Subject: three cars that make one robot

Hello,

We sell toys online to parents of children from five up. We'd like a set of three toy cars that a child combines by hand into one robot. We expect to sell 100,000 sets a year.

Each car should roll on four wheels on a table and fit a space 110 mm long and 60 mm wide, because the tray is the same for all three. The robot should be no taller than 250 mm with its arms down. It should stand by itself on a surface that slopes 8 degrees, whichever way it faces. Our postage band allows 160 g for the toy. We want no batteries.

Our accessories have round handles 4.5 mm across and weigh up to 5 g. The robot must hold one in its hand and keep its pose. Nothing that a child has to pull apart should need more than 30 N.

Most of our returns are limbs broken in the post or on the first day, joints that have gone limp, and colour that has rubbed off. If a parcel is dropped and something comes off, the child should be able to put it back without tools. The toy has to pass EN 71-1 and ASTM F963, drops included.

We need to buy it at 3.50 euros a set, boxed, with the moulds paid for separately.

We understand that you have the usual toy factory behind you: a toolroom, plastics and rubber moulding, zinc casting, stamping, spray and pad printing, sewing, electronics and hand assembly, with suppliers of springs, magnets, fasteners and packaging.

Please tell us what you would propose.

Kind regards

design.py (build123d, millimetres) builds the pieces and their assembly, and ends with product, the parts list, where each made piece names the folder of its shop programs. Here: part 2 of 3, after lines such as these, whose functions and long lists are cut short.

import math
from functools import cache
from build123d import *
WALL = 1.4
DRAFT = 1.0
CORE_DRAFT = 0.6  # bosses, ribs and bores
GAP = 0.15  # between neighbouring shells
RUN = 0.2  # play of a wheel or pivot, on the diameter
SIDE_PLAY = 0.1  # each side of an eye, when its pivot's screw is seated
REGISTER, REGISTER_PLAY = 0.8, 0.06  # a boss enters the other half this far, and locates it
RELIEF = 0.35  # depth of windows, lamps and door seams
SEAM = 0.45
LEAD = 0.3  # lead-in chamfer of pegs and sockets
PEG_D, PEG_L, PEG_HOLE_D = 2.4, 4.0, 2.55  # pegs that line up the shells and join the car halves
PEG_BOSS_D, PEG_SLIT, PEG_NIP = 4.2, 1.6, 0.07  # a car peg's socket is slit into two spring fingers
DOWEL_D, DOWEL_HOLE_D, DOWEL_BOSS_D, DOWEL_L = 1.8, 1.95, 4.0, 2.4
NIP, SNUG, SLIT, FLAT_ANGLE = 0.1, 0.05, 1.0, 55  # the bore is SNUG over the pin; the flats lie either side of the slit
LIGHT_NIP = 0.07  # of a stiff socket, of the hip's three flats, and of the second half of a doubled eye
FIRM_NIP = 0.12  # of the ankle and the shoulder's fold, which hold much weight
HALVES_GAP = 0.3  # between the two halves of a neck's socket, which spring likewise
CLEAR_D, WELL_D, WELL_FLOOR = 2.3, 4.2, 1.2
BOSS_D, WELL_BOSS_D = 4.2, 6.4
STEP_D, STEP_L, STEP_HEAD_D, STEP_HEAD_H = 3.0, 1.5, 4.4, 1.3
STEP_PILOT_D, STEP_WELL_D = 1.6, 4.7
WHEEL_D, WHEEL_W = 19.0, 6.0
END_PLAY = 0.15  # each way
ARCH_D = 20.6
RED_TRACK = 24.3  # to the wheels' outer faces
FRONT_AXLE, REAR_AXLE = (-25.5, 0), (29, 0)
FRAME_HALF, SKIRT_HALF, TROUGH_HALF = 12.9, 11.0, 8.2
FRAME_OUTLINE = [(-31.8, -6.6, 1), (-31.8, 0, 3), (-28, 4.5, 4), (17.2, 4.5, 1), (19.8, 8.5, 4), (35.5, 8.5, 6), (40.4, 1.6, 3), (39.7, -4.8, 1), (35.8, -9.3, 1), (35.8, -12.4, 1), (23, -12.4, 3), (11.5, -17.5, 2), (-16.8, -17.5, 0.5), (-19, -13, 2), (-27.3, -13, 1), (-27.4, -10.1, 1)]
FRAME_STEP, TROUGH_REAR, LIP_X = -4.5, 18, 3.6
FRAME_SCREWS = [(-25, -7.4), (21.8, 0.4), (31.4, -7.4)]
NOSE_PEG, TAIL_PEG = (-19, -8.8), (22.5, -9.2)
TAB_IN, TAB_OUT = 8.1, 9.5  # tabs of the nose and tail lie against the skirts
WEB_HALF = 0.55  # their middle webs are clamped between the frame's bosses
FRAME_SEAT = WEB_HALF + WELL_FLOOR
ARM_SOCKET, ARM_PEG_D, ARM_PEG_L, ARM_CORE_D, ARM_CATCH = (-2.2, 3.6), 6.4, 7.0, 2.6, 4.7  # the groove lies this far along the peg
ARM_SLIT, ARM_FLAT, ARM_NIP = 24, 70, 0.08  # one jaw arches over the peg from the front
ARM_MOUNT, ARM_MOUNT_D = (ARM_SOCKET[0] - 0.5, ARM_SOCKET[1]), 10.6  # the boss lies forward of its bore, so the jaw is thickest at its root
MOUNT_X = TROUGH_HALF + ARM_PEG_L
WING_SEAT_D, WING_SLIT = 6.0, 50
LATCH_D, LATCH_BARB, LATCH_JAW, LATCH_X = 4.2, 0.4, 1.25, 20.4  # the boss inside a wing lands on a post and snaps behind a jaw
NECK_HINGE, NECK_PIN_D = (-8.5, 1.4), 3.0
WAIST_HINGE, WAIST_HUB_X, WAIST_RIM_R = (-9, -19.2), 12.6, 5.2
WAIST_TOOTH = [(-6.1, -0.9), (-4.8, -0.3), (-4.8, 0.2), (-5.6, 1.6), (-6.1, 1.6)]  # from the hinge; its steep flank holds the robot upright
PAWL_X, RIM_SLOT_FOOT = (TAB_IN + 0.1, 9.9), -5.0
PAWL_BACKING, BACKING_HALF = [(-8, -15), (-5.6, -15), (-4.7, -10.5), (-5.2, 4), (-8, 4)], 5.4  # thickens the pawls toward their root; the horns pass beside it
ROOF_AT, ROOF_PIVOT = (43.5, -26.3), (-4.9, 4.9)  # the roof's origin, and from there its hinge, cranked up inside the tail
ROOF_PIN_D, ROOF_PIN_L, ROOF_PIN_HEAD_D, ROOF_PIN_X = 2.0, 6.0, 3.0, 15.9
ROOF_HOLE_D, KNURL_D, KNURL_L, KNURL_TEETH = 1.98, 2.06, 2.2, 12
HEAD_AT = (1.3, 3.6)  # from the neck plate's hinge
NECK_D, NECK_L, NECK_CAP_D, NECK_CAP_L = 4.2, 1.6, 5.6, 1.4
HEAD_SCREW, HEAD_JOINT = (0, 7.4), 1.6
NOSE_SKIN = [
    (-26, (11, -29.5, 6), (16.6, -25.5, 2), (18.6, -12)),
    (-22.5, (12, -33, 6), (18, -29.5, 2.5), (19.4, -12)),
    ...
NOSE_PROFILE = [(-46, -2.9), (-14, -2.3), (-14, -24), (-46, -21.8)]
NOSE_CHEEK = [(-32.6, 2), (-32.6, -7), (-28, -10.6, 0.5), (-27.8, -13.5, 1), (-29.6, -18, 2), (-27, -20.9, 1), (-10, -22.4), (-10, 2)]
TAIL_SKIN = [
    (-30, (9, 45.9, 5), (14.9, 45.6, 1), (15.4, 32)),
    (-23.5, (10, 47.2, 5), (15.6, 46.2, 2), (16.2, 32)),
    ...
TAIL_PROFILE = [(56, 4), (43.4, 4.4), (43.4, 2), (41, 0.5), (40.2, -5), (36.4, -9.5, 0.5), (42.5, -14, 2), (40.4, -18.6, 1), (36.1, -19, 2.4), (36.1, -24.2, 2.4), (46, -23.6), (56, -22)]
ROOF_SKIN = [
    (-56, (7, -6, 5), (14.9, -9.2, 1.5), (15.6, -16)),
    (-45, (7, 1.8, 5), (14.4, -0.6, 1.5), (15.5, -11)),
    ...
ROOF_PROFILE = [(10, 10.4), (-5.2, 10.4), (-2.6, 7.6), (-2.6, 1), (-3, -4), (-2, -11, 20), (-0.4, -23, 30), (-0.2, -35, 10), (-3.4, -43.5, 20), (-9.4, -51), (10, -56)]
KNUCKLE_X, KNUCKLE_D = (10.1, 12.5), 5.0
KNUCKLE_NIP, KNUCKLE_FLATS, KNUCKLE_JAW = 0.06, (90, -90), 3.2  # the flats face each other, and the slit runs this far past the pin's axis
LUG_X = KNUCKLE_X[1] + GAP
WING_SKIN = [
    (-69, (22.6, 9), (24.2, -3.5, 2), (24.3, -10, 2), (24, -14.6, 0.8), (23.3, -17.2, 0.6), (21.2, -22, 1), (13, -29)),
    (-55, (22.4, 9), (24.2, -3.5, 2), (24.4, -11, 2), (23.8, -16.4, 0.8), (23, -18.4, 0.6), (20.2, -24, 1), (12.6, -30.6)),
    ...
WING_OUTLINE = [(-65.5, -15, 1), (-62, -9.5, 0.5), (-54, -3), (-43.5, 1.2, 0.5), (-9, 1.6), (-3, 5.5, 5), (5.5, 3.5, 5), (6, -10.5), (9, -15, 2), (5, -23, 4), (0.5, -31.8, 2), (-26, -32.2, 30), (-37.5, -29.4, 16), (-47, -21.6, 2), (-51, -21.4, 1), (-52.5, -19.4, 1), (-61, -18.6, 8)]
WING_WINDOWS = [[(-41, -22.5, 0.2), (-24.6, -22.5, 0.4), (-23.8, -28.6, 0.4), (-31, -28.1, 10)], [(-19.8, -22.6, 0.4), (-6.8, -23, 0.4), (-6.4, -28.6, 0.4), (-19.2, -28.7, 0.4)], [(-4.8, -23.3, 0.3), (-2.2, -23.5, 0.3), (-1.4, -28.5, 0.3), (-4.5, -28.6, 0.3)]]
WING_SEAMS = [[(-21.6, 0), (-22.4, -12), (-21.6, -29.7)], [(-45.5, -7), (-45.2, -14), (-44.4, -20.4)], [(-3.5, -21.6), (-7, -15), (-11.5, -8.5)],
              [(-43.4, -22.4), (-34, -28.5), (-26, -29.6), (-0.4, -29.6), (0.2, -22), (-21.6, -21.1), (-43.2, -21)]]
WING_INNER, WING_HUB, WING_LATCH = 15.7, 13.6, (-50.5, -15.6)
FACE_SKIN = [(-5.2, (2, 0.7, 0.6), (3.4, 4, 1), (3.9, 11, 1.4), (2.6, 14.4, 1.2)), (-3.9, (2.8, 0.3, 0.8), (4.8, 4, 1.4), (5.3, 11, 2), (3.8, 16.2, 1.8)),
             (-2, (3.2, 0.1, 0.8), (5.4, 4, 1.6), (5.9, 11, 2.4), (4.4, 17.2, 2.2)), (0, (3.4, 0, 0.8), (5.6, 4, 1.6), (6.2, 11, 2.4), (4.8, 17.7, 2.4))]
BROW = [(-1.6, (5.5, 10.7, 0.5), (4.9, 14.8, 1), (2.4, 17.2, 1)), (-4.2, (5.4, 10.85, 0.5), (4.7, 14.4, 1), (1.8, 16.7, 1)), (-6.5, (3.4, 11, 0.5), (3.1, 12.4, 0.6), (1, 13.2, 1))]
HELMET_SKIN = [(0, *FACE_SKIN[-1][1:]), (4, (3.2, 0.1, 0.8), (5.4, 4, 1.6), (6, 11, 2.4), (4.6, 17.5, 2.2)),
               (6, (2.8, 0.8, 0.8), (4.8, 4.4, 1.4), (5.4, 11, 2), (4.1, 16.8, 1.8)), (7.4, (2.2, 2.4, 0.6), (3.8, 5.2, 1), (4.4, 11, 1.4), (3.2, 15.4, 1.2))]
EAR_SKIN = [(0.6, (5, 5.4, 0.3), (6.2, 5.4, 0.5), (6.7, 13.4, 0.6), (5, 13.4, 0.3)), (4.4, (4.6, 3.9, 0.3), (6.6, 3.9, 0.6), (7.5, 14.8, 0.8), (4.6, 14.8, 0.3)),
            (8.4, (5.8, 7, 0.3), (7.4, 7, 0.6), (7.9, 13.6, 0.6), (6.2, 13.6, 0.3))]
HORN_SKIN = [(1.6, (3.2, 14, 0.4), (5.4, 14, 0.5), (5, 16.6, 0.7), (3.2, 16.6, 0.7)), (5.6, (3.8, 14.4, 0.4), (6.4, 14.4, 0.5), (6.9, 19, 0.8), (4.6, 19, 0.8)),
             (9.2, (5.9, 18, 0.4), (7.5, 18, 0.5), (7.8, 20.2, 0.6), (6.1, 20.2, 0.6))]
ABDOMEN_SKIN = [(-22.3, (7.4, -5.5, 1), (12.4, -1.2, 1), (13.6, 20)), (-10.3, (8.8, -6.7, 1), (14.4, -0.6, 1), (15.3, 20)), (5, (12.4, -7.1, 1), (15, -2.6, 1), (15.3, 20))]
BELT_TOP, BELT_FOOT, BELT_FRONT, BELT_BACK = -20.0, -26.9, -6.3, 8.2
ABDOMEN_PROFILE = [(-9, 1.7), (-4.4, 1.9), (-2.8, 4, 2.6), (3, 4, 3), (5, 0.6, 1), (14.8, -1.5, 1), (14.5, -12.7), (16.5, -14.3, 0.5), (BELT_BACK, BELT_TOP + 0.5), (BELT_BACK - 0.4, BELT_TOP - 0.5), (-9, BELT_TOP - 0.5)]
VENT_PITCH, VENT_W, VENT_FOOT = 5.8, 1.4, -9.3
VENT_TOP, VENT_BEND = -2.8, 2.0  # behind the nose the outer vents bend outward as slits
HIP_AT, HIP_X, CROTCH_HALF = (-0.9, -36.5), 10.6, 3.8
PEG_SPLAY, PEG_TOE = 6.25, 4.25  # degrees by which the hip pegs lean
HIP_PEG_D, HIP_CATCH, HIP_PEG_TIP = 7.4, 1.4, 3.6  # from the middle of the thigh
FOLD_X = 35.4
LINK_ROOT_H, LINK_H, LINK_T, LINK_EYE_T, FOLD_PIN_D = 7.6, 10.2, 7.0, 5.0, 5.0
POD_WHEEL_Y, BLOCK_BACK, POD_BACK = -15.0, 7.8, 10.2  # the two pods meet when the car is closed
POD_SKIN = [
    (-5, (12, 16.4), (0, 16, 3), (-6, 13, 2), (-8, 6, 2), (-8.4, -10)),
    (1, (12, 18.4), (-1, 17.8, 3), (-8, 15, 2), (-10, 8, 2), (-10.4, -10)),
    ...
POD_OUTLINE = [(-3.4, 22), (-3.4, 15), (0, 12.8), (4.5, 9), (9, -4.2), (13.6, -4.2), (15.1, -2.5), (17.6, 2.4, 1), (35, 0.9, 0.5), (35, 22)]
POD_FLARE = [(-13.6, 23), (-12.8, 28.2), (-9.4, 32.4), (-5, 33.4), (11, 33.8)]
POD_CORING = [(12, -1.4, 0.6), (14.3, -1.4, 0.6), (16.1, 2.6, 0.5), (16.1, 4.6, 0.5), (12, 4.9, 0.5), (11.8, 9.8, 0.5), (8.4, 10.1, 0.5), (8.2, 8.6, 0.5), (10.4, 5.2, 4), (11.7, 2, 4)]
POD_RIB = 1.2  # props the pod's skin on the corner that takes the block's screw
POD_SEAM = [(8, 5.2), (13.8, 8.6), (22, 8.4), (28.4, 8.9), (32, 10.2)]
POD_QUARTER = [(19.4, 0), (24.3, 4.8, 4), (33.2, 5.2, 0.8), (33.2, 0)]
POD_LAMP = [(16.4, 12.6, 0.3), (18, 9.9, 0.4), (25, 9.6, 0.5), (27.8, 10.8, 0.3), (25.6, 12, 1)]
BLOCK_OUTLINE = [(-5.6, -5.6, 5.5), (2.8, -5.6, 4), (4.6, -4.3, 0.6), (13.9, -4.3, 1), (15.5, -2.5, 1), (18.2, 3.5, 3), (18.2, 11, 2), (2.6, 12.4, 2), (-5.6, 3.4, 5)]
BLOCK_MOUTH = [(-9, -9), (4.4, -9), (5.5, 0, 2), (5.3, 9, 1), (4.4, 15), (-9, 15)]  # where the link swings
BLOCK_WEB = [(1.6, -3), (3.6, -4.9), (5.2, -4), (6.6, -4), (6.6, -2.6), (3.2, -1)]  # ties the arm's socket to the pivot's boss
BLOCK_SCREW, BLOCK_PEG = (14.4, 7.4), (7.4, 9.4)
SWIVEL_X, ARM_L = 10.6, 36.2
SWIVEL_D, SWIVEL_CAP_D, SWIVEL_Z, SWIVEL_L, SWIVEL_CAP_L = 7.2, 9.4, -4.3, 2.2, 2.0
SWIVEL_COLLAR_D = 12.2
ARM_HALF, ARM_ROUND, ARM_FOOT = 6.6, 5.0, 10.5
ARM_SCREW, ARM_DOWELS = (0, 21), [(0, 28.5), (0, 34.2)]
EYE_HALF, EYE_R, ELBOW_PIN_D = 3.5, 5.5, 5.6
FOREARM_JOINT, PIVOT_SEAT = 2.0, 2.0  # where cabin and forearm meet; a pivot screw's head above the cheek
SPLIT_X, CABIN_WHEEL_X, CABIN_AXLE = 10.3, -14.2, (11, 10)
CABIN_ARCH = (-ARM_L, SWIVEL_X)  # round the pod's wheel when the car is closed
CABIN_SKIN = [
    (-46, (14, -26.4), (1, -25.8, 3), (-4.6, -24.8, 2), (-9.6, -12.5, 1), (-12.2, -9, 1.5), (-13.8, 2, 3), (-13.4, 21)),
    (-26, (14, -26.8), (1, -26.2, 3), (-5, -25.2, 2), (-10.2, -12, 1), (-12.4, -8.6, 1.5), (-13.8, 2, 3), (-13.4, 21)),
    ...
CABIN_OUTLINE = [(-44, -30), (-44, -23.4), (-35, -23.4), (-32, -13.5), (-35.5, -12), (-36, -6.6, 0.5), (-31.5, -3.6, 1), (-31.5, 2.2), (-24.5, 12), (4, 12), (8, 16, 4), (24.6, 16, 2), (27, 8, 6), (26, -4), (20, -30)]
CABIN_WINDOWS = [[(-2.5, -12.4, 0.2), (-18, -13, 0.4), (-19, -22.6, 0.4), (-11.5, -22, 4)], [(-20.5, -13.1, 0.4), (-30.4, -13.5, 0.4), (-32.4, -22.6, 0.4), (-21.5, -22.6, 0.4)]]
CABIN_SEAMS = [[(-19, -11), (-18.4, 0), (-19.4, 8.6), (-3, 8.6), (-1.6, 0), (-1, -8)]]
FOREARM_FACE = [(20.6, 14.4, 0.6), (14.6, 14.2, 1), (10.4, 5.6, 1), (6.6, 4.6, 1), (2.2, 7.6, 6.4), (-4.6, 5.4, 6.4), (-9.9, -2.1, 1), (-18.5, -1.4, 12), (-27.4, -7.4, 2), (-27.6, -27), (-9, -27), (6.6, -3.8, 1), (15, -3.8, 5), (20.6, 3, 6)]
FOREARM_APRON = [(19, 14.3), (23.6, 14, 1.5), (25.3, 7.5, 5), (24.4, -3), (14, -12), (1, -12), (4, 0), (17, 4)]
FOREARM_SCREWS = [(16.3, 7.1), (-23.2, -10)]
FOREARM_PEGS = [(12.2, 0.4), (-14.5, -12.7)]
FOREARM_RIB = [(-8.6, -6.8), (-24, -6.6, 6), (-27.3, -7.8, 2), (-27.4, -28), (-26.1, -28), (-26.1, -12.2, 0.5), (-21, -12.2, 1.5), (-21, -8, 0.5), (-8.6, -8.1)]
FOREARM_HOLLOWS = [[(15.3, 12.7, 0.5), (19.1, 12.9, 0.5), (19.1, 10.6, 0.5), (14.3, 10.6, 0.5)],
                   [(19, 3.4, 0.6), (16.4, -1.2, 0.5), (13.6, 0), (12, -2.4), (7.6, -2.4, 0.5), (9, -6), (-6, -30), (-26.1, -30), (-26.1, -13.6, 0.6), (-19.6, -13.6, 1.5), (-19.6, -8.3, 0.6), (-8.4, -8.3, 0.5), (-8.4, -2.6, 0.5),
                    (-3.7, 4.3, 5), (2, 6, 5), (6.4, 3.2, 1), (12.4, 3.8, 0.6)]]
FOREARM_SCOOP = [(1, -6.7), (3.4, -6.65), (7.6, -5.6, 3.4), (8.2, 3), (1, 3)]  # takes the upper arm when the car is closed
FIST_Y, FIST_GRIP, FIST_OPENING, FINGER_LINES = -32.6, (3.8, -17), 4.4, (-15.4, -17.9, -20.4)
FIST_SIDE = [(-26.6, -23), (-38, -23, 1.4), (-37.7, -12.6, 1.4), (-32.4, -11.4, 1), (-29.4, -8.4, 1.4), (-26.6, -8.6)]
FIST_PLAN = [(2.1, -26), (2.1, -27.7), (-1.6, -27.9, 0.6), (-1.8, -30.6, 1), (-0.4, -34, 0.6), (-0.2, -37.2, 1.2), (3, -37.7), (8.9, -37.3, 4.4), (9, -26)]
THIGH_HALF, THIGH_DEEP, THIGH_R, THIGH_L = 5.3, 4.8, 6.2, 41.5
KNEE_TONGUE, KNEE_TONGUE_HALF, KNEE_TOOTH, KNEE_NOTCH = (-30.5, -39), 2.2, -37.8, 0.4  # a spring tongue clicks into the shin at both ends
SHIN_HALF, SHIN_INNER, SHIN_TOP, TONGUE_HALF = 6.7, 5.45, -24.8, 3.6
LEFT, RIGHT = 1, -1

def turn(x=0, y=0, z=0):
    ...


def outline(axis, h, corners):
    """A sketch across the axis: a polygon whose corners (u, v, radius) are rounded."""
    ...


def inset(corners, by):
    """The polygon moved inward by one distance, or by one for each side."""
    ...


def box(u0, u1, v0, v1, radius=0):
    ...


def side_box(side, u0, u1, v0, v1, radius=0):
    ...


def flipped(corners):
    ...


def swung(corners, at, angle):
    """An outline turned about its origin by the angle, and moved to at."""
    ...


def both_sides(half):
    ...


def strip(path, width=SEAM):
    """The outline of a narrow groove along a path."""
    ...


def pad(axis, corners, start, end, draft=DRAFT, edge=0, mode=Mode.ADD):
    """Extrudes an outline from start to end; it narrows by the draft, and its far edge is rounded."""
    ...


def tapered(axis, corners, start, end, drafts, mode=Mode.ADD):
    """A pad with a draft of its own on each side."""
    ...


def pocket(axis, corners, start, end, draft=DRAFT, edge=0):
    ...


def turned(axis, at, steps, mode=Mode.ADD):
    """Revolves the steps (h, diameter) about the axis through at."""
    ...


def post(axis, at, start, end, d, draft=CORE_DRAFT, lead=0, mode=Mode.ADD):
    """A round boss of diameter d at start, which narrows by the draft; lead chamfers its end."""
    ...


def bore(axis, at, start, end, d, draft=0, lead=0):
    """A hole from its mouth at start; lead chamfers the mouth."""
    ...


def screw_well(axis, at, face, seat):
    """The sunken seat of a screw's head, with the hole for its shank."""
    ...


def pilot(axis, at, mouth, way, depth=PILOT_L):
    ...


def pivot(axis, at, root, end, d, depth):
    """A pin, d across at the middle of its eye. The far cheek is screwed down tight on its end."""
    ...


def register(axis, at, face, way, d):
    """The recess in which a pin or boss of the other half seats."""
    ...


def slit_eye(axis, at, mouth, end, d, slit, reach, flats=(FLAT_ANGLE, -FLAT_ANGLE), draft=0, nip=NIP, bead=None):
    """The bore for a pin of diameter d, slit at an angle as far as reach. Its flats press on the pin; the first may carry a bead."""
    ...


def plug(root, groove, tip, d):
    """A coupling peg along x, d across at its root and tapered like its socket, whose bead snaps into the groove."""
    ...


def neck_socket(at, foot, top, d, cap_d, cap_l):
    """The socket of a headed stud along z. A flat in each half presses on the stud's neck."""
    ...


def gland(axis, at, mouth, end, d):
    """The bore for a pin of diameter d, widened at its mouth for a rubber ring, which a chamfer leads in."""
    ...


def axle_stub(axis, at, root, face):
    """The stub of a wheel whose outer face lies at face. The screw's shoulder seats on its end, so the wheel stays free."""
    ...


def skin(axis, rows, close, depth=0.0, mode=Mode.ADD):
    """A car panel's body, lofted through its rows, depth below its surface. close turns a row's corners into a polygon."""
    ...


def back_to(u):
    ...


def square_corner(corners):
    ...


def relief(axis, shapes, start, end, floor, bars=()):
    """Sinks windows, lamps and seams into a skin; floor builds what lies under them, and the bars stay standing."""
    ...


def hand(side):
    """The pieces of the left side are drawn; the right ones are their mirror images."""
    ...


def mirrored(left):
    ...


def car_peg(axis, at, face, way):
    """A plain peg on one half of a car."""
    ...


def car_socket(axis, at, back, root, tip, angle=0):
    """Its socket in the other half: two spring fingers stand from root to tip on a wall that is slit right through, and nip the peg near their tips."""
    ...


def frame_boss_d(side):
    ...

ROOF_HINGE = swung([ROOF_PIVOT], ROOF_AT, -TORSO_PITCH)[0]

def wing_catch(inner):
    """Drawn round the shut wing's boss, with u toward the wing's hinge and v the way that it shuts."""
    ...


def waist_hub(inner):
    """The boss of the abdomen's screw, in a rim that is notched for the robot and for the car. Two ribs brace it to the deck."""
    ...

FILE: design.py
@cache
def make_frame(side):
    skirt_inner, deck_inner = SKIRT_HALF - WALL, FRAME_HALF - WALL
    with BuildPart() as frame:
        pad("x", FRAME_OUTLINE, 0, FRAME_HALF, edge=0.6)
        pocket("x", box(-40, 50, -25, FRAME_STEP), FRAME_HALF + 0.5, SKIRT_HALF, 8)
        pad("x", [(4, -14, 0.5), (11, -14, 0.5), (9, -7, 0.5), (4, -7, 0.5)], SKIRT_HALF - 0.2, SKIRT_HALF + 0.3, 0)  # raised panel
        turned("x", ARM_MOUNT, [(TROUGH_HALF - 1, ARM_MOUNT_D + 0.14), (MOUNT_X - 0.4, ARM_MOUNT_D), (MOUNT_X, ARM_MOUNT_D - 0.8)])
        turned("x", FRONT_AXLE, [(FRAME_HALF - 1.2, 8.2), (16.4, 8.1), (17, 7)])  # front axle housing
        pad("x", [(-29.6, 2.2, 0.6), (-28.2, 5.6, 3), (-24.6, 6.3, 3), (-21.8, 5.4, 0.6), (-22.4, 2.8, 0.6)], TROUGH_HALF, 16.2, edge=0.4)
        for angle in (170, 195, 220):  # its ribs
            pad("x", swung(box(3.4, 4.7, -0.45, 0.45, 0.3), FRONT_AXLE, angle), FRAME_HALF - 1, 16)
        pad("x", box(37, 40.7, -0.4, 4.2, 1.6), 0, FRAME_HALF - 2.4, edge=0.5)  # step at the back
        # hollow: open at both ends for the tabs, below for the abdomen and above for the head
        pocket("x", box(-40, 50, -25, FRAME_STEP + 2), 0, skirt_inner)
        pocket("x", [(-30.4, FRAME_STEP + 1.2, 0.5), *inset(FRAME_OUTLINE, WALL)[1:7], (38.5, FRAME_STEP + 1.2, 0.5)], 0, deck_inner)
        bore("x", FRONT_AXLE, deck_inner - 0.2, 14.8, 5, DRAFT)
        post("x", ARM_MOUNT, deck_inner + 0.2, TROUGH_HALF - 0.5, ARM_MOUNT_D - 0.2)
        post("x", NECK_HINGE, deck_inner + 0.2, TROUGH_HALF - 0.5, NECK_PIN_D + 3.8)
        pocket("x", box(-40, TROUGH_REAR, -5, 12), 0, TROUGH_HALF)
        pad("x", [(-31.6, -1.5, 0.3), (-31.3, -0.1, 0.3), (-28.2, 1.1, 0.3), (-28.2, -0.3, 0.3)], deck_inner + 0.2, LIP_X)  # lip beside the neck plate's toe
        waist_hub(skirt_inner)
        wing_catch(skirt_inner)
        axle_stub("x", FRONT_AXLE, 16.5, RED_TRACK)
        post("x", REAR_AXLE, FRAME_HALF - 0.2, WING_HUB, WING_SEAT_D + 3)  # the wing's shoulder
        post("x", REAR_AXLE, WING_HUB, RED_TRACK - WHEEL_W - END_PLAY, WING_SEAT_D + 0.03, 0.5)
        axle_stub("x", REAR_AXLE, WING_HUB, RED_TRACK)
        bore("x", REAR_AXLE, deck_inner - 0.2, 14.6, 2.4, DRAFT)
        slit_eye("x", ARM_SOCKET, MOUNT_X, TROUGH_HALF - 0.1, ARM_PEG_D, ARM_SLIT, ARM_MOUNT_D / 2 + 0.4, (ARM_FLAT - ARM_SLIT, ARM_FLAT + 180 - ARM_SLIT), 0.5, ARM_NIP, bead=MOUNT_X - ARM_CATCH)
        if side == LEFT:
            gland("x", NECK_HINGE, TROUGH_HALF, deck_inner, NECK_PIN_D)
        else:
            bore("x", NECK_HINGE, TROUGH_HALF, deck_inner, NECK_PIN_D + RUN, lead=LEAD)
        for at in (NOSE_PEG, TAIL_PEG):
            post("x", at, skirt_inner + 0.2, TAB_IN - 0.8, PEG_D, lead=LEAD)
        pad("x", box(FRAME_SCREWS[1][0] - 1.8, FRAME_SCREWS[1][0] + 1.8, FRAME_STEP + 0.6, 0), deck_inner + 0.2, skirt_inner + 0.1, 0)  # ties the middle boss to the skirt
        for at in FRAME_SCREWS:
            end = 0 if at == FRAME_SCREWS[1] else WEB_HALF
            post("x", at, skirt_inner + 0.2 if at[1] < FRAME_STEP else deck_inner + 0.2, end, frame_boss_d(side) + 0.2)
            if side == LEFT:
                screw_well("x", at, FRAME_HALF, FRAME_SEAT)
            else:
                pilot("x", at, end, 1, skirt_inner - end)
        hand(side)
    return frame.part


def tab_holes(side, screw, peg):
    return (screw, frame_boss_d(side) + 0.45), (peg, PEG_HOLE_D)


def frame_tabs(root, tip, screw, peg, inside):
    """Two tabs that lie inside the frame's skirts, each on a screw boss and a peg, and a web between them that the screw clamps."""
    with BuildPart() as tabs:
        half = WEB_HALF + abs(screw[0] - root) * math.tan(math.radians(0.5))
        pad("y", box(-half, half, screw[1] - 3.2, screw[1] + 2.2), root, screw[0] + math.copysign(3, tip - root), 0.5)
        bore("x", screw, 1, -1, CLEAR_D)
        for side in (LEFT, RIGHT):
            pad("y", side_box(side, TAB_IN - 0.4, TAB_OUT + 0.15, screw[1] - 4.8, screw[1] + 4.7), root, tip, CORE_DRAFT)
            for at, d in tab_holes(side, screw, peg):
                bore("x", at, side * (TAB_OUT + 0.4), side * (TAB_IN - 0.8), d)
        inside()
    add(tabs.part)


def nose_skin(depth=0.0, mode=Mode.ADD):
    skin("z", NOSE_SKIN, both_sides, depth, mode)


@cache
def make_nose():
    grille = both_sides([(5, -14, 8), (10.6, -15.8, 1.5), (12.6, -19.5, 0.6), (4.6, -19.6), (4.2, -19)])
    slats = [box(-w, w, z - 0.25, z + 0.25) for w, z in ((5.6, -15), (9.2, -16.1), (10.2, -17.2), (10.8, -18.3))]
    lamps = [[(12.8, -10.9, 0.3), (21, -10.9, 0.3), (20.8, -7.6, 0.3), (18.2, -9.3, 1), (13.2, -9.6, 0.3)], [(12.6, -15.8, 0.3), (18.8, -16, 0.3), (17.4, -19.2, 0.5), (14.4, -19.2, 1)]]
    with BuildPart() as room:
        nose_skin(WALL)
        pad("x", inset(NOSE_PROFILE, [WALL, -3, WALL, 0]), -30, 30, 0, mode=Mode.INTERSECT)
    with BuildPart() as plate:  # number plate
        nose_skin(-0.4)
        pad("y", box(-9.2, 9.2, -10.4, -6.2, 0.6), -39, -43, 3, mode=Mode.INTERSECT)
    with BuildPart() as nose:
        nose_skin()
        relief("y", [grille, box(-26, 26, -5.7, -3.7), both_sides([(10.8, -11.2, 0.5), (13, -6.6, 0.3)]), *lamps, *map(flipped, lamps)], -44, -28, lambda: nose_skin(RELIEF, Mode.SUBTRACT), slats)
        add(plate.part)
        pad("x", NOSE_PROFILE, -30, 30, 0, mode=Mode.INTERSECT)
        add(room.part, mode=Mode.SUBTRACT)
        pocket("x", NOSE_CHEEK, -30, 30, 0)
        for side in (LEFT, RIGHT):
            bore("x", FRONT_AXLE, side * 30, side * (RED_TRACK - WHEEL_W - 0.5), ARCH_D)
        pocket("z", both_sides([(3.6, -17.4, 0.5), (4.2, -19.3, 0.3), (11, -19.3, 9), (16.6, -18.6, 0.6), (18, -22.4), (30, -22.6), (30, -8)]), -20, -28, 0)  # the windscreen drops in here, and lands on the tongue in the middle
        frame_tabs(-42, NOSE_PEG[0] + 2.6, FRAME_SCREWS[0], NOSE_PEG, lambda: nose_skin(0.9, Mode.INTERSECT))
    return nose.part


def tail_skin(depth=0.0, mode=Mode.ADD):
    skin("z", TAIL_SKIN, both_sides, depth, mode)


@cache
def make_tail(hole=ROOF_HOLE_D):
    lamp = [(9.5, -16.4, 0.3), (10.5, -13.8, 0.3), (22, -12.8), (22, -17.2)]
    marks = [box(-22, 22, -0.6, 2.6), lamp, flipped(lamp), box(-6.5, 6.5, -5, -1.6, 0.4), strip(both_sides([(14.6, -7), (15.4, -12.4)]))]
    marks += [side_box(side, 10.5, 13, -12, -8.6, 0.3) for side in (LEFT, RIGHT)] + [strip(both_sides([(8, -20.2), (13.4, -18.2)]))]
    marks += [side_box(side, 7.6, 18, z - SEAM / 2, z + SEAM / 2) for side in (LEFT, RIGHT) for z in (-2.2, -4.2)]  # grooves of the bumper
    with BuildPart() as room:
        tail_skin(WALL)
        pocket("x", [(30, 3.3), (60, 2.6), (60, 9), (30, 9)], -30, 30, 0)
        for side in (LEFT, RIGHT):  # hinge lugs
            pad("y", side_box(side, LUG_X - 0.12, 20, -32, ROOF_HINGE[1] + 2.8), 50, 34, 0.6, mode=Mode.SUBTRACT)
    with BuildPart() as tail:
        tail_skin()
        relief("y", marks, 55, 44, lambda: tail_skin(RELIEF, Mode.SUBTRACT))
        pad("x", TAIL_PROFILE, -30, 30, 0, mode=Mode.INTERSECT)
        add(room.part, mode=Mode.SUBTRACT)
        for side in (LEFT, RIGHT):
            turned("x", ROOF_HINGE, [(side * x, d) for x, d in ((20, ROOF_PIN_HEAD_D + 0.3), (ROOF_PIN_X, ROOF_PIN_HEAD_D + 0.3), (ROOF_PIN_X, hole + 0.5), (ROOF_PIN_X - 0.25, hole), (LUG_X - 0.5, hole))], Mode.SUBTRACT)
        frame_tabs(53, TAIL_PEG[0] - 2.6, FRAME_SCREWS[2], TAIL_PEG, tail_inside)
    return tail.part


def tail_inside():
    with BuildPart() as outside:
        pad("y", box(-12, 12, -14, 0), 44, 56, 0)
        tail_skin(0.9, Mode.SUBTRACT)
    add(outside.part, mode=Mode.SUBTRACT)


def roof_skin(depth=0.0, mode=Mode.ADD):
    skin("z", ROOF_SKIN, both_sides, depth, mode)


def knuckle_slit():
    """The slit behind the roof's pin, which makes long springs of the eye's jaws."""
    return swung(box(0, KNUCKLE_JAW, -SLIT / 2, SLIT / 2, 0.45), ROOF_PIVOT, 0)


@cache
def make_roof(pin_d=ROOF_PIN_D):
    windscreen = both_sides([(11.6, -36.4, 0.5), (13.2, -48, 0.5), (6, -49.4, 10)])
    seams = [strip([(side * 10.6, -4), (side * 10.6, -35)]) for side in (LEFT, RIGHT)] + [box(-10, 10, z - SEAM / 2, z + SEAM / 2) for z in (-17, -33.6)]
    with BuildPart() as ribs:
        for corners in (box(-13, 13, -37.5, -36.3), side_box(LEFT, 3.4, 4.6, -47, -37), side_box(RIGHT, 3.4, 4.6, -47, -37)):
            pad("y", corners, 5, -5)
        roof_skin(WALL + 1.2, Mode.SUBTRACT)
    with BuildPart() as room:
        roof_skin(WALL)
        add(ribs.part, mode=Mode.SUBTRACT)
        for side in (LEFT, RIGHT):  # flanges of the narrow end
            pocket("y", side_box(side, KNUCKLE_X[1] - WALL, 20, -0.2, 14), 6, -8, 0.5)
    with BuildPart() as arms:
        y, z, r = *ROOF_PIVOT, KNUCKLE_D / 2
        for side in (LEFT, RIGHT):
            pad("y", side_box(side, KNUCKLE_X[0] - 0.05, KNUCKLE_X[1], z - 4, z + 4), 1, y - r - 1, 0.5)
        pad("x", [(y - r, z - r, r - 0.1), (2, z - r - 0.2), (2, z + r + 0.2), (y - r, z + r, r - 0.1)], -20, 20, 0, mode=Mode.INTERSECT)
        roof_skin(WALL / 2, Mode.INTERSECT)
    with BuildPart() as roof:
        roof_skin()
        relief("y", [windscreen, *seams], 10, -12, lambda: roof_skin(RELIEF, Mode.SUBTRACT))
        add(room.part, mode=Mode.SUBTRACT)
        pad("x", ROOF_PROFILE, -20, 20, 0, mode=Mode.INTERSECT)
        for side in (LEFT, RIGHT):  # its end tucks in between the tail's lugs
            pocket("y", side_box(side, KNUCKLE_X[1], 20, 1.2, 14), -8, 6, 0.5)
        add(arms.part)
        for side in (LEFT, RIGHT):
            slit_eye("x", ROOF_PIVOT, side * (KNUCKLE_X[1] + 0.05), side * (KNUCKLE_X[0] - 0.2), pin_d, 180, KNUCKLE_D, KNUCKLE_FLATS, nip=KNUCKLE_NIP)
            pocket("x", knuckle_slit(), side * (KNUCKLE_X[1] + 1), side * (KNUCKLE_X[0] - 0.2), 0)
    return roof.part


def wing_skin(depth=0.0, mode=Mode.ADD):
    skin("y", WING_SKIN, back_to(6), depth, mode)


@cache
def make_wing(side):
    if side == RIGHT:
        return mirrored(make_wing(LEFT))
    floor = RED_TRACK - WHEEL_W - 0.4
    front_arch = (FRONT_AXLE[0] - REAR_AXLE[0], 0)
    with BuildPart() as room:
        wing_skin(WALL)
        turned("x", (0, 0), [(floor - WALL, ARCH_D + 2.4), (26, ARCH_D + 2.8)], Mode.SUBTRACT)  # wheel well
        pad("x", box(-45, -9, 0.1, 5), 20.7, 26, -DRAFT, mode=Mode.SUBTRACT)  # sill
        turned("x", WING_LATCH, [(18.2, LATCH_D), (25, LATCH_D + 0.14)], Mode.SUBTRACT)  # the hollow boss that the frame's catch holds
        turned("x", WING_LATCH, [(17.6, 2.2), (21.4, 2.1)])
    with BuildPart() as wing:
        wing_skin()
        relief("x", [*WING_WINDOWS, *map(strip, WING_SEAMS)], 15, 26, lambda: wing_skin(RELIEF, Mode.SUBTRACT))
        pad("x", WING_OUTLINE, WING_INNER, 26, mode=Mode.INTERSECT)
        add(room.part, mode=Mode.SUBTRACT)
        bore("x", front_arch, 26, WING_INNER - 1, ARCH_D + 0.6, DRAFT)
        bore("x", (0, 0), 26, floor, ARCH_D + 0.2, DRAFT)
        post("x", (0, 0), floor - 0.5, WING_HUB, WING_SEAT_D + 4.2)
        slit_eye("x", (0, 0), WING_HUB, floor + 0.1, WING_SEAT_D, WING_SLIT, 8)
        pad("x", box(-28.8, -24.6, -17.6, -16.6, 0.45), 22.6, 23.9, 0)  # door handle
        pad("x", [(-44.8, -22.6, 0.6), (-43, -22.8, 0.6), (-42.6, -19.8, 0.6), (-44.6, -19.6, 0.6)], 20.2, 25.2, 2, 0.4)  # mirror
    return wing.part


@cache
def make_neck_plate():
    half, (y, z) = TROUGH_HALF - GAP, HEAD_AT
    toe = FRAME_SCREWS[0][0] - NECK_HINGE[0]
    rest = FRAME_SCREWS[0][1] - NECK_HINGE[1] + (WELL_BOSS_D + 0.2) / 2 - 0.03  # its toe lies on the frame's front boss
    profile = [(12.8, -1.2, 0.4), (12.8, 1.2), (-10.8, 1.2, 4), (-18.8, -1.4, 3), (-21.2, -3.4, 1), (-21.2, -5.2, 0.5), (-19, -3.4, 2), (toe - 0.9, -3.2, 0.3), (toe - 0.8, rest, 0.3), (toe + 0.8, rest, 0.3), (toe + 0.9, -2.6, 0.5), (-10.4, -1.2, 2)]
    with BuildPart() as plate:
        for side in (LEFT, RIGHT):
            pad("x", profile, 0, side * half)
            for corners in (box(-23, -9, -8, -3.5), box(5, 15, -3, 3)):  # room for the nose's tab
                pocket("x", corners, side * (half + 1), side * (TAB_IN - 0.55))
            pocket("x", box(-23, -18.5, -8, 2), side * (half + 1), side * (LIP_X - 0.2))
            pad("x", box(-9.8, -2.8, 0.8, 1.6, 0.3), 0, side * 5.4)
            pad("x", box(-7.4, -3.8, 1, 2, 0.3), 0, side * 2.8)
            pad("x", box(-13, -11.8, -0.2, 1.3, 0.4), 0, side * 3.8)
            post("x", (-19.6, -2.2), 0, side * (LIP_X - 0.4), 3, lead=LEAD)  # roll at the toe
            pad("x", [(11.2, 0.8), (12.7, 0.8), (12.7, 6, 0.6), (11.2, 6, 0.4)], 0, side * 6.2, edge=0.3)  # collar behind the head
            turned("x", (0, 0), [(0, NECK_PIN_D + 0.3), (side * half, NECK_PIN_D), (side * 10.9, NECK_PIN_D), (side * 11.2, NECK_PIN_D - 0.6)])
        turned("z", (0, y), [(0.8, NECK_D + 0.4), (z - 0.05, NECK_D + 0.4), (z - 0.05, NECK_D), (z + NECK_L + 0.05, NECK_D), (z + NECK_L + 0.05, NECK_CAP_D), (z + NECK_L + NECK_CAP_L - LEAD, NECK_CAP_D), (z + NECK_L + NECK_CAP_L, NECK_CAP_D - 2 * LEAD)])
    return plate.part


def head_half(way, rows):
    """The shell of the face (way -1) or the helmet (+1), with its half of the neck's socket."""
    with BuildPart() as room:
        skin("y", rows, both_sides, 1.2)
        pad("y", box(-9, 9, NECK_L + NECK_CAP_L, 20), 0, rows[0 if way < 0 else -1][0] - way * 1.7, mode=Mode.INTERSECT)
    add(room.part, mode=Mode.SUBTRACT)
    neck_socket((0, 0), 0, NECK_L, NECK_D, NECK_CAP_D, NECK_CAP_L)

@cache
def make_face():
    with BuildPart() as face:
        skin("y", FACE_SKIN, both_sides)
        loft([outline("y", y, both_sides(corners)) for y, *corners in BROW], ruled=True)
        pad("y", both_sides([(2, 0.5, 0.6), (3.2, 3.4, 0.6), (4.4, 4.4, 0.6), (4.7, 8, 0.6)]), -2.5, -5.6, 6, 0.4)  # chin and cheeks
        head_half(-1, FACE_SKIN)
        pocket("y", both_sides([(1.3, 4.2), (1.7, 8.2), (3.9, 8.6), (3.9, 10.8)]), -8, -4.6, 0)  # visor
        pocket("y", both_sides([(1.2, -1), (1.7, 2.6, 0.3)]), -8, -5.25, 0)  # notch in the chin
        post("y", HEAD_SCREW, -3.8, HEAD_JOINT, BOSS_D)
        pilot("y", HEAD_SCREW, HEAD_JOINT, -1)
    return face.part


@cache
def make_helmet():
    with BuildPart() as helmet:
        skin("y", HELMET_SKIN, both_sides)
        for rows in (EAR_SKIN, HORN_SKIN):
            skin("y", rows, list)
            skin("y", rows, flipped)
        pad("y", both_sides([(2, 16), (1.4, 18.3, 0.4)]), 0, 4.8, 4, 0.3)  # crest
        head_half(1, HELMET_SKIN)
        pocket("x", [(-1, -1), (HALVES_GAP, -1), (0, 15), (-1, 15)], -9, 9, 0)  # the halves seat at the crown and the screw, and spring at the neck
        post("y", HEAD_SCREW, 6, HEAD_JOINT, WELL_BOSS_D)
        screw_well("y", HEAD_SCREW, 8, HEAD_JOINT + WELL_FLOOR)
    return helmet.part


def hip_place(side):
    return Location((side * HIP_X, *HIP_AT)) * turn(z=-side * PEG_TOE) * turn(y=-side * PEG_SPLAY)


@cache
def make_abdomen():
    hip_y, hip_z = HIP_AT
    belt = both_sides([(13.6, BELT_FOOT, 1), (14.3, -23.5, 1), (13, BELT_TOP, 0.6)])
    crotch = both_sides([(2.4, hip_z - 8.2, 0.8), (CROTCH_HALF, hip_z - 6, 1), (CROTCH_HALF, BELT_FOOT + WALL / 2)])
    buckle = box(0.1 - CROTCH_HALF, CROTCH_HALF - 0.1, BELT_FOOT - 1, BELT_TOP - 0.9, 0.9)
    cheek, seat = WAIST_HUB_X + END_PLAY, WAIST_HUB_X + STEP_L - END_PLAY
    near, far, end = VENT_PITCH - VENT_W / 2, VENT_PITCH + VENT_W / 2, PAWL_X[1] + 0.5
    vent = [(near, VENT_FOOT, 0.6), (far, VENT_FOOT, 0.6), (far, VENT_TOP - SLIT, VENT_BEND - SLIT), (end, VENT_TOP - SLIT), (end, VENT_TOP), (near, VENT_TOP, VENT_BEND)]
    with BuildPart() as room:
        skin("z", ABDOMEN_SKIN, both_sides, WALL)
        pocket("x", box(-9, 22, -24, BELT_TOP + 0.3), -20, 20, 0)
        pad("y", both_sides([(12.4, BELT_FOOT + WALL, 0.4), (12.8, -23.5, 0.6), (11.5, BELT_TOP - 0.6), (11.5, BELT_TOP + 0.6)]), BELT_BACK + 1, 0.2, CORE_DRAFT)
        pad("y", both_sides([(10.4, BELT_FOOT + WALL + 0.2), (10.4, BELT_TOP - 1.2), (7, BELT_TOP - 1.2), (7, BELT_TOP + 0.8)]), 1, -3.9, CORE_DRAFT)
        pocket("x", PAWL_BACKING, -BACKING_HALF, BACKING_HALF, 0)
        for side in (LEFT, RIGHT):  # bosses of the hinge
            pad("y", side_box(side, cheek - 0.08, 17, -3.9, 6), -8, 3.9, CORE_DRAFT, mode=Mode.SUBTRACT)
    with BuildPart() as band:
        pad("y", belt, BELT_BACK, BELT_FRONT, CORE_DRAFT)
        for side in (LEFT, RIGHT):
            pocket("z", [(side * 9.5, BELT_FRONT - 0.1), (side * 16, BELT_FRONT + 5.4), (side * 16, BELT_FRONT - 2)], BELT_FOOT - 1, BELT_TOP + 1, 0)
        pocket("y", box(-11.8, 11.8, BELT_FOOT - 1, BELT_FOOT + 3), BELT_BACK + 1, 3, CORE_DRAFT)  # passes the frame's skirts
    with BuildPart() as peg:
        turned("x", (0, 0), [(-7.6, 9), (-THIGH_HALF - 0.6, 9), (-THIGH_HALF - GAP, 8.4)])
        plug(-THIGH_HALF - GAP, HIP_CATCH, HIP_PEG_TIP, HIP_PEG_D)
        for way in (1, -1):
            pocket("y", box(-4.8, -0.6, -1.6, 1.6, 1), way * 4, way * 0.7, 6)
    with BuildPart() as abdomen:
        skin("z", ABDOMEN_SKIN, both_sides)
        pad("x", ABDOMEN_PROFILE, -20, 20, 0, mode=Mode.INTERSECT)
        add(band.part)
        add(room.part, mode=Mode.SUBTRACT)
        pocket("y", box(-VENT_W / 2, VENT_W / 2, VENT_FOOT, VENT_TOP, 0.6), -8, -4, 0)
        for side in (LEFT, RIGHT):  # the two strips between the vents spring as the waist's pawls, and a bar across them carries the teeth
            pocket("y", vent if side == LEFT else flipped(vent), -8, -4, 0)
            pocket("y", side_box(side, PAWL_X[1], SKIRT_HALF + 0.3, RIM_SLOT_FOOT, 4, 0.5), -8, -3, 0)
            pad("x", WAIST_TOOTH, side * PAWL_X[0], side * PAWL_X[1], 0)
            pocket("y", side_box(side, 11.4, 16, BELT_TOP - 1.3, BELT_TOP, 0.3), -8, -1.6)  # notches in the belt
            pocket("y", side_box(side, CROTCH_HALF + 0.6, 11.6, BELT_FOOT - 2, BELT_FOOT + 0.8, 0.7), -8, -4.6)
        pad("y", crotch, hip_y + 7, hip_y - 8.3, CORE_DRAFT, 0.5)
        pad("y", buckle, -4.6, hip_y - 8.25, CORE_DRAFT, 0.5)
        pad("y", inset(buckle, 0.1), -4.8, hip_y + 6.9, CORE_DRAFT)  # its walls run on inside the belt
        left_peg = hip_place(LEFT) * peg.part
        add(left_peg)
        add(mirrored(left_peg))
        for low, high in ((hip_z + 3.7, BELT_TOP - 2.1), (hip_z - 1.9, hip_z + 1.9), (hip_z - 6.6, hip_z - 3.7)):  # two webs tie the pegs together
            pocket("y", box(-2.4, 2.4, low, high, 0.8), hip_y + 7, hip_y - 7, CORE_DRAFT)
        for side in (LEFT, RIGHT):
            turned("x", (0, 0), [(side * 17, STEP_WELL_D), (side * seat, STEP_WELL_D), (side * seat, STEP_D + RUN / 2), (side * (cheek - 0.2), STEP_D + RUN / 2)], Mode.SUBTRACT)
    return abdomen.part


# ================================================================ blue car
@cache
def make_shoulder_link():
    """From the fold axis; its peg plugs into the frame."""
    root = MOUNT_X - FOLD_X
    shank = [(root, -LINK_ROOT_H / 2, 0.8), (-8, -LINK_H / 2, 6), (-4.4, -LINK_H / 2, 1.2), (-4.4, LINK_H / 2, 1.2), (-8, LINK_H / 2, 6), (root, LINK_ROOT_H / 2, 0.8)]
    with BuildPart() as link:
        for way in (1, -1):
            pad("y", shank, 0, way * LINK_T / 2, edge=1)
            pad("y", box(-8, 4.9, -4.9, 4.9, 4.8), 0, way * LINK_EYE_T / 2)
        pocket("y", inset(shank, 1.7), LINK_T / 2, WALL - LINK_T / 2)
        plug(root, root - ARM_CATCH, root - ARM_PEG_L + 0.1, ARM_PEG_D)
        bore("x", (0, 0), root - ARM_PEG_L, root + 0.4, ARM_CORE_D, CORE_DRAFT)
        slit_eye("y", (0, 0), -LINK_EYE_T / 2, LINK_EYE_T / 2 + 0.1, FOLD_PIN_D, 0, 6, nip=FIRM_NIP)
    return link.part


def block_hollow(way, depth):
    """The inside of one half of the shoulder block, with its half of the upper arm's socket."""
    with BuildPart() as collar:
        turned("z", (SWIVEL_X, 0), [(SWIVEL_Z + 0.15, SWIVEL_COLLAR_D - 0.8), (SWIVEL_Z + 0.6, SWIVEL_COLLAR_D), (0.2, SWIVEL_COLLAR_D), (1.4, SWIVEL_COLLAR_D - 1)])
        pad("y", box(SWIVEL_X + 1, 20, -9, 9), 0, way * 8, 0, mode=Mode.INTERSECT)
    add(collar.part)
    pocket("y", inset(BLOCK_OUTLINE, 1.3), 0, way * depth)
    pocket("y", BLOCK_MOUTH, 0, way * (depth - 0.05))
    pad("y", box(SWIVEL_X - 5.2, SWIVEL_X + 3.9, SWIVEL_Z + 0.8, SWIVEL_Z + SWIVEL_L + 0.06), way * (depth + 0.2), 0, CORE_DRAFT)
    pad("y", BLOCK_WEB, way * (depth + 0.2), way * (LINK_T / 2 + 0.3), CORE_DRAFT)
    pad("y", box(BLOCK_SCREW[0] - 2.3, 17.5, BLOCK_SCREW[1] - 2.3, 10.8, 0.8), way * (depth + 0.2), 0, CORE_DRAFT)  # corner that takes the screw
    neck_socket((SWIVEL_X, 0), SWIVEL_Z, SWIVEL_Z + SWIVEL_L - 0.05, SWIVEL_D, SWIVEL_CAP_D, SWIVEL_CAP_L)


def pod_skin(depth=0.0, mode=Mode.ADD):
    skin("x", POD_SKIN, square_corner, depth, mode)


def pod_floor():
    pod_skin(RELIEF, Mode.SUBTRACT)
    turned("y", (0, 0), [(y + RELIEF * 0.8, d - RELIEF) for y, d in POD_FLARE], Mode.SUBTRACT)


@cache
def make_pod(side):
    if side == RIGHT:
        return mirrored(make_pod(LEFT))
    floor, cheek = POD_WHEEL_Y + WHEEL_W + 0.3, LINK_EYE_T / 2 + SIDE_PLAY
    with BuildPart() as room:
        pod_skin(WALL)
        turned("y", (0, 0), [(-9.4, 28.8), (-8.6, 29.8), (-5, 30.6), (11, 31)])
        turned("y", (0, 0), [(-16, ARCH_D + 2.8), (floor + 1.3, ARCH_D + 2.4)], Mode.SUBTRACT)
        pad("y", box(BLOCK_SCREW[0] - POD_RIB / 2, BLOCK_SCREW[0] + POD_RIB / 2, 10.6, 17), 0, -12, -CORE_DRAFT, mode=Mode.SUBTRACT)  # rib
    with BuildPart() as ahead:
        pad("y", box(-10, 25, -10, 20), floor, -16, 0)
        pod_skin(WALL / 2, Mode.SUBTRACT)
        turned("y", (0, 0), [(y + WALL / 2, d - WALL / 2) for y, d in POD_FLARE], Mode.SUBTRACT)
    with BuildPart() as window:  # rear window
        pod_skin(-RELIEF * 0.7)
        pad("z", box(23.4, 36, -3.6, 11), 9, 18, 0, mode=Mode.INTERSECT)
    with BuildPart() as lid:  # boot lid
        pod_skin(-0.6)
        pad("z", box(8, 25, -7, 16), 12.5, 17.2, 40, mode=Mode.INTERSECT)
    with BuildPart() as block:
        tapered("y", BLOCK_OUTLINE, 0, -12, [DRAFT] * 4 + [-DRAFT] * 3 + [DRAFT] * 2)
        add(ahead.part, mode=Mode.SUBTRACT)
        block_hollow(-1, -floor - WALL)
    with BuildPart() as pod:
        pod_skin()
        turned("y", (0, 0), POD_FLARE)
        relief("y", [POD_LAMP, POD_QUARTER, strip(POD_SEAM)], -14, -4, pod_floor)
        add(window.part)
        add(lid.part)
        pad("y", [(3.2, 17.5), (4.3, 20.6, 0.5), (7.6, 17.3)], POD_BACK + 1, 0.5, 2)  # spoiler
        pad("y", POD_OUTLINE, POD_BACK, -15, mode=Mode.INTERSECT)
        add(room.part, mode=Mode.SUBTRACT)
        add(block.part)
        bore("y", (0, 0), -16, floor, ARCH_D + 0.2, DRAFT)
        post("y", (0, 0), floor + 1, -cheek, FOLD_PIN_D + 2.8)
        pivot("y", (0, 0), -cheek, cheek + REGISTER, FOLD_PIN_D, 8.4)
        axle_stub("y", (0, 0), floor + 0.5, POD_WHEEL_Y)
        pocket("y", POD_CORING, floor + WALL + 0.1, floor - 0.6)
        post("y", BLOCK_SCREW, -0.2, REGISTER, BOSS_D, lead=0.2)
        pilot("y", BLOCK_SCREW, REGISTER, -1, 9.4)
    return pod.part


@cache
def make_shoulder_block(side):
    cheek = LINK_EYE_T / 2 + SIDE_PLAY
    with BuildPart() as block:
        pad("y", BLOCK_OUTLINE, 0, BLOCK_BACK, edge=0.5)
        turned("y", (0, 0), [(BLOCK_BACK - 1, 10.6), (BLOCK_BACK + 0.4, 10.5), (BLOCK_BACK + 0.7, 9.9), (BLOCK_BACK + 0.7, 8.2), (BLOCK_BACK - 0.2, 7.6)])
        block_hollow(1, BLOCK_BACK - WALL)
        post("y", (0, 0), BLOCK_BACK - 1, cheek, FOLD_PIN_D + 2.8)
        register("y", (0, 0), cheek, 1, FOLD_PIN_D)
        screw_well("y", (0, 0), BLOCK_BACK + 1, cheek + PIVOT_SEAT)
        post("y", BLOCK_SCREW, BLOCK_BACK - 1, 0, WELL_BOSS_D)
        pocket("y", box(-9, 20, -9, 3.6), -1, HALVES_GAP, 0)  # it seats on the pod above this, and springs below, where it nips the upper arm's stud
        pocket("y", box(10.8, 15, 0.3, 2.9, 0.3), BLOCK_BACK + 1, BLOCK_BACK - RELIEF)  # sunken panel
        register("y", BLOCK_SCREW, 0, 1, BOSS_D)
        screw_well("y", BLOCK_SCREW, BLOCK_BACK, PIVOT_SEAT)
        if side == LEFT:
            car_socket("y", BLOCK_PEG, BLOCK_BACK - WALL, BLOCK_BACK, POD_BACK)
        else:
            post("y", BLOCK_PEG, BLOCK_BACK - 0.5, POD_BACK, PEG_BOSS_D)
            car_peg("y", BLOCK_PEG, POD_BACK, 1)
        hand(side)
    return block.part


@cache
def make_upper_arm(way):
    """The outer (way +1) or the inner (-1) half, from the elbow; both arms use the same two."""
    top = ARM_L + SWIVEL_Z - 0.1
    neck, cap = ARM_L + SWIVEL_Z + SWIVEL_L, ARM_L + SWIVEL_Z + SWIVEL_L + SWIVEL_CAP_L
    room_half = ARM_HALF - WALL + 0.05
    with BuildPart() as arm:
        pad("x", box(-ARM_HALF, ARM_HALF, ARM_FOOT, top - 0.5, 0.8), 0, way * ARM_HALF)
        pad("z", [(-ARM_HALF, -ARM_HALF + 0.25, ARM_ROUND), (0, -ARM_HALF + 0.05), (ARM_HALF, -ARM_HALF + 0.25, ARM_ROUND), (ARM_HALF, ARM_HALF - 0.25, ARM_ROUND), (0, ARM_HALF - 0.05), (-ARM_HALF, ARM_HALF - 0.25, ARM_ROUND)], 0, top, 0, mode=Mode.INTERSECT)
        pad("x", [(-EYE_R, -EYE_R, EYE_R - 0.1), (EYE_R, -EYE_R, EYE_R - 0.1), (EYE_R, 3, 3), (4.4, 6, 3), (4.8, ARM_FOOT + 2, 1), (-4.8, ARM_FOOT + 2, 1), (-4.4, 6, 3), (-EYE_R, 3, 3)], 0, way * EYE_HALF, edge=0.6)
        with BuildPart(mode=Mode.PRIVATE) as stud:
            turned("z", (0, 0), [(top - 1, SWIVEL_COLLAR_D), (top - 0.5, SWIVEL_COLLAR_D), (top, SWIVEL_COLLAR_D - 1.2), (top, SWIVEL_D + 2 * LEAD), (top + LEAD, SWIVEL_D), (neck - LEAD, SWIVEL_D), (neck, SWIVEL_D + 2 * LEAD),
                                 (neck, SWIVEL_CAP_D), (cap - LEAD, SWIVEL_CAP_D), (cap, SWIVEL_CAP_D - 2 * LEAD)])
            pad("x", box(-8, 8, 0, 40), 0, way * 8, 0, mode=Mode.INTERSECT)
        add(stud.part)
        with BuildPart(mode=Mode.PRIVATE) as room:
            pad("x", box(-ARM_HALF + WALL, ARM_HALF - WALL, ARM_FOOT + WALL, top - 0.5 - WALL, 0.5), 0, way * (ARM_HALF - WALL))
            pad("z", box(-room_half, room_half, -room_half, room_half, ARM_ROUND - 1), 0, top, 0, mode=Mode.INTERSECT)
            pad("x", box(-3, 3, 4.6, ARM_FOOT + 2, 0.5), 0, way * (EYE_HALF - WALL))
        add(room.part, mode=Mode.SUBTRACT)
        slit_eye("x", (0, 0), way * EYE_HALF, -way * 0.1, ELBOW_PIN_D - way * 0.03, 270, 7, nip=NIP if way > 0 else LIGHT_NIP)
        post("x", ARM_SCREW, way * (ARM_HALF - 1), 0, WELL_BOSS_D if way > 0 else BOSS_D)
        if way > 0:
            screw_well("x", ARM_SCREW, ARM_HALF, WELL_FLOOR)
        else:
            pilot("x", ARM_SCREW, 0, -1)
        # dowels keep the halves in line, and make one stud of them
        post("x", ARM_DOWELS[0], way * (ARM_HALF - 1), 0, DOWEL_BOSS_D)
        for at, depth in zip(ARM_DOWELS, (4.6, DOWEL_L + 0.1)):
            if way > 0:
                bore("x", at, 0, depth, DOWEL_HOLE_D, lead=0.2)
            else:
                post("x", at, -0.5, DOWEL_L, DOWEL_D, 0, 0.2)
    return arm.part


def cabin_skin(depth=0.0, mode=Mode.ADD):
    skin("y", CABIN_SKIN, square_corner, depth, mode)


@cache
def make_cabin(side):
    if side == RIGHT:
        return mirrored(make_cabin(LEFT))
    floor, cheek, joint = CABIN_WHEEL_X + WHEEL_W + 0.3, EYE_HALF + SIDE_PLAY, FOREARM_JOINT
    with BuildPart() as room:
        cabin_skin(WALL)
        pad("x", [(-50, -34), (-50, 24), (20.8, 24), (25.5, 8, 5), (24.6, -4), (19, -34)], 14, -16, mode=Mode.INTERSECT)
        pad("x", box(-30, 2, 10.7, 18), floor + 0.3, -16, -DRAFT, mode=Mode.SUBTRACT)  # sill
        turned("x", CABIN_ARCH, [(floor + 0.35, ARCH_D + 2.6), (-16, ARCH_D + 3)], Mode.SUBTRACT)
        turned("x", CABIN_AXLE, [(floor + 1.3, ARCH_D + 2.4), (-16, ARCH_D + 2.8)], Mode.SUBTRACT)
        pad("x", FOREARM_RIB, joint, -16, -CORE_DRAFT, mode=Mode.SUBTRACT)
        pad("x", box(18, 28, 1.4, 18), floor + 1.25, -16, -DRAFT, mode=Mode.SUBTRACT)
        with BuildPart(mode=Mode.PRIVATE) as barrel:
            post("x", (0, 0), -cheek, -16, 2 * EYE_R + 0.6, -DRAFT)
            post("x", (0, 0), -cheek + 1, -14, 2 * EYE_R - 1.8, DRAFT, mode=Mode.SUBTRACT)
            post("x", (0, 0), -cheek - 0.3, -16, ELBOW_PIN_D + 0.15, -CORE_DRAFT)
            pad("x", [(-0.6, 2.3), (2.3, -0.6), (5.2, 1.6), (1.6, 5.2)], floor + 1.6, -16, -DRAFT)
        add(barrel.part, mode=Mode.SUBTRACT)
        post("x", FOREARM_SCREWS[0], joint, -16, BOSS_D, -CORE_DRAFT, mode=Mode.SUBTRACT)
    with BuildPart() as grille:  # its bars and the number plate stand proud
        for corners in (box(1.5, SPLIT_X, 7.4, 13.4), *(box(2.5, SPLIT_X, z, z + 1) for z in (-3.2, -1.2, 0.8))):
            pad("y", corners, 21.5, 30, 0)
        cabin_skin(-RELIEF, Mode.INTERSECT)
        pad("x", swung(CABIN_OUTLINE, (RELIEF, 0), 0), SPLIT_X, -16, mode=Mode.INTERSECT)
    with BuildPart() as cabin:
        cabin_skin()
        lamp = [(13.6, -3.4, 0.4), (18.6, -1.6, 0.4), (20.8, 2.4, 0.4), (17, -0.6, 0.4)]
        relief("x", [*CABIN_WINDOWS, *map(strip, CABIN_SEAMS), lamp], -16, -2, lambda: cabin_skin(RELIEF, Mode.SUBTRACT))
        pad("x", box(-3.8, -1.2, -12.8, -9.2, 1.1), -5, -13.6, 1.5, 0.6)  # mirror
        pad("x", CABIN_OUTLINE, SPLIT_X, -16, mode=Mode.INTERSECT)
        add(grille.part)
        add(room.part, mode=Mode.SUBTRACT)
        pocket("z", box(-16, -1.6, -46, -35.2), -20, -30, 0)  # the roof runs on alone over the fist
        bore("x", CABIN_ARCH, -16, SPLIT_X, ARCH_D + 0.4, DRAFT)
        bore("x", CABIN_AXLE, -16, floor, ARCH_D + 0.2, DRAFT)
        axle_stub("x", CABIN_AXLE, floor + 0.5, CABIN_WHEEL_X)
        pivot("x", (0, 0), -cheek - 0.3, cheek + REGISTER, ELBOW_PIN_D, 13.6)
        for at in FOREARM_SCREWS:
            pilot("x", at, joint, -1, 10 if at[1] < 0 else 8.6)
    return cabin.part


@cache
def make_forearm(side):
    cheek, joint, apron = EYE_HALF + SIDE_PLAY, FOREARM_JOINT, SPLIT_X - 2
    with BuildPart() as fist:  # fingers and thumb close round an upright grip
        pad("x", FIST_SIDE, 3, SPLIT_X, edge=0.6)
        pad("x", FIST_SIDE, 3, -3, edge=0.6)
        pad("z", FIST_PLAN, -4, -25, 0, mode=Mode.INTERSECT)
        pocket("z", [(-4, FIST_Y - FIST_OPENING / 2 - 0.1), (6, FIST_Y - FIST_OPENING / 2, 2.1), (6, FIST_Y + FIST_OPENING / 2, 2.1), (-4, FIST_Y + FIST_OPENING / 2 + 0.1)], -4, -25, 0)
        pocket("x", box(FIST_Y, -25, -26, -15.4), -3.5, 2.3)  # under the thumb
        for z in FINGER_LINES:
            pocket("x", [(-38.4, z - 0.8), (-37.1, z), (-38.4, z + 0.8)], -3, SPLIT_X, 0)
    with BuildPart() as forearm:
        pad("x", FOREARM_APRON, apron - WALL, apron, 0)
        pad("x", FOREARM_FACE, cheek + GAP, SPLIT_X, edge=0.7)
        for corners in FOREARM_HOLLOWS:
            pocket("x", corners, cheek, SPLIT_X - WALL)
        pocket("y", FOREARM_SCOOP, -10.2, -28, 0)
        pad("x", [*FOREARM_RIB[:3], (-27.35, -13.2), (-20, -13.2, 1.5), (-20, -8.1, 0.5), FOREARM_RIB[-1]], cheek + 0.3, joint, 0)
        pocket("x", [(4.6, 7), (8.6, 7), (9.4, -7), (5.8, -7)], SPLIT_X + 1, SPLIT_X - RELIEF)  # waist behind the elbow
        add(fist.part)
        pad("x", box(-34, -28.2, -22.4, -13.4, 0.6), 8.4, 9.4, edge=0.2)  # back of the hand
        pocket("x", [(-28.3, -21.6, 0.6), (-25, -21.6), (-25, -13.9), (-26.6, -13.9, 0.5), (-26.6, -10.8, 0.6), (-28.3, -10.8, 0.6)], -3, SPLIT_X - 2.4, CORE_DRAFT)  # the wrist is cored out
        post("x", (0, 0), SPLIT_X - 1, cheek, WELL_BOSS_D + 2)
        register("x", (0, 0), cheek, 1, ELBOW_PIN_D)
        screw_well("x", (0, 0), SPLIT_X, cheek + PIVOT_SEAT)
        post("x", FOREARM_SCREWS[0], cheek + 0.3, joint, WELL_BOSS_D - 0.4)
        for at in FOREARM_SCREWS:
            screw_well("x", at, SPLIT_X, joint + WELL_FLOOR)
        cabin_skin(WALL + GAP, Mode.INTERSECT)
        for at in FOREARM_PEGS:
            if side == LEFT:
                bore("x", at, cheek, SPLIT_X - WALL, PEG_BOSS_D + 2.2, CORE_DRAFT)
                car_socket("x", at, SPLIT_X, SPLIT_X - WALL, SPLIT_X - PEG_L - 0.1)
            else:
                car_peg("x", at, SPLIT_X, 1)
        hand(side)
    return forearm.part


# ================================================================ yellow car
def knee_slot():
    """The slot that frees the knee's spring tongue."""
    root, tip, half = *KNEE_TONGUE, KNEE_TONGUE_HALF
    side = [(half, tip, 0.5), (half, root, 0.45), (half + SLIT, root, 0.45), (half + SLIT, tip - SLIT, 0.8)]
    return side + flipped(side)


def knee_tooth(half, z, mode=Mode.ADD):
    """The tongue's tooth, or its notch in the shin."""
    crest, rise = -SHIN_INNER - KNEE_NOTCH, 0.8
    pad("y", [(crest + rise, z - rise - 0.2), (crest, z - 0.2), (crest, z + 0.2), (crest + rise, z + rise + 0.2)], -half, half, 0, mode=mode)
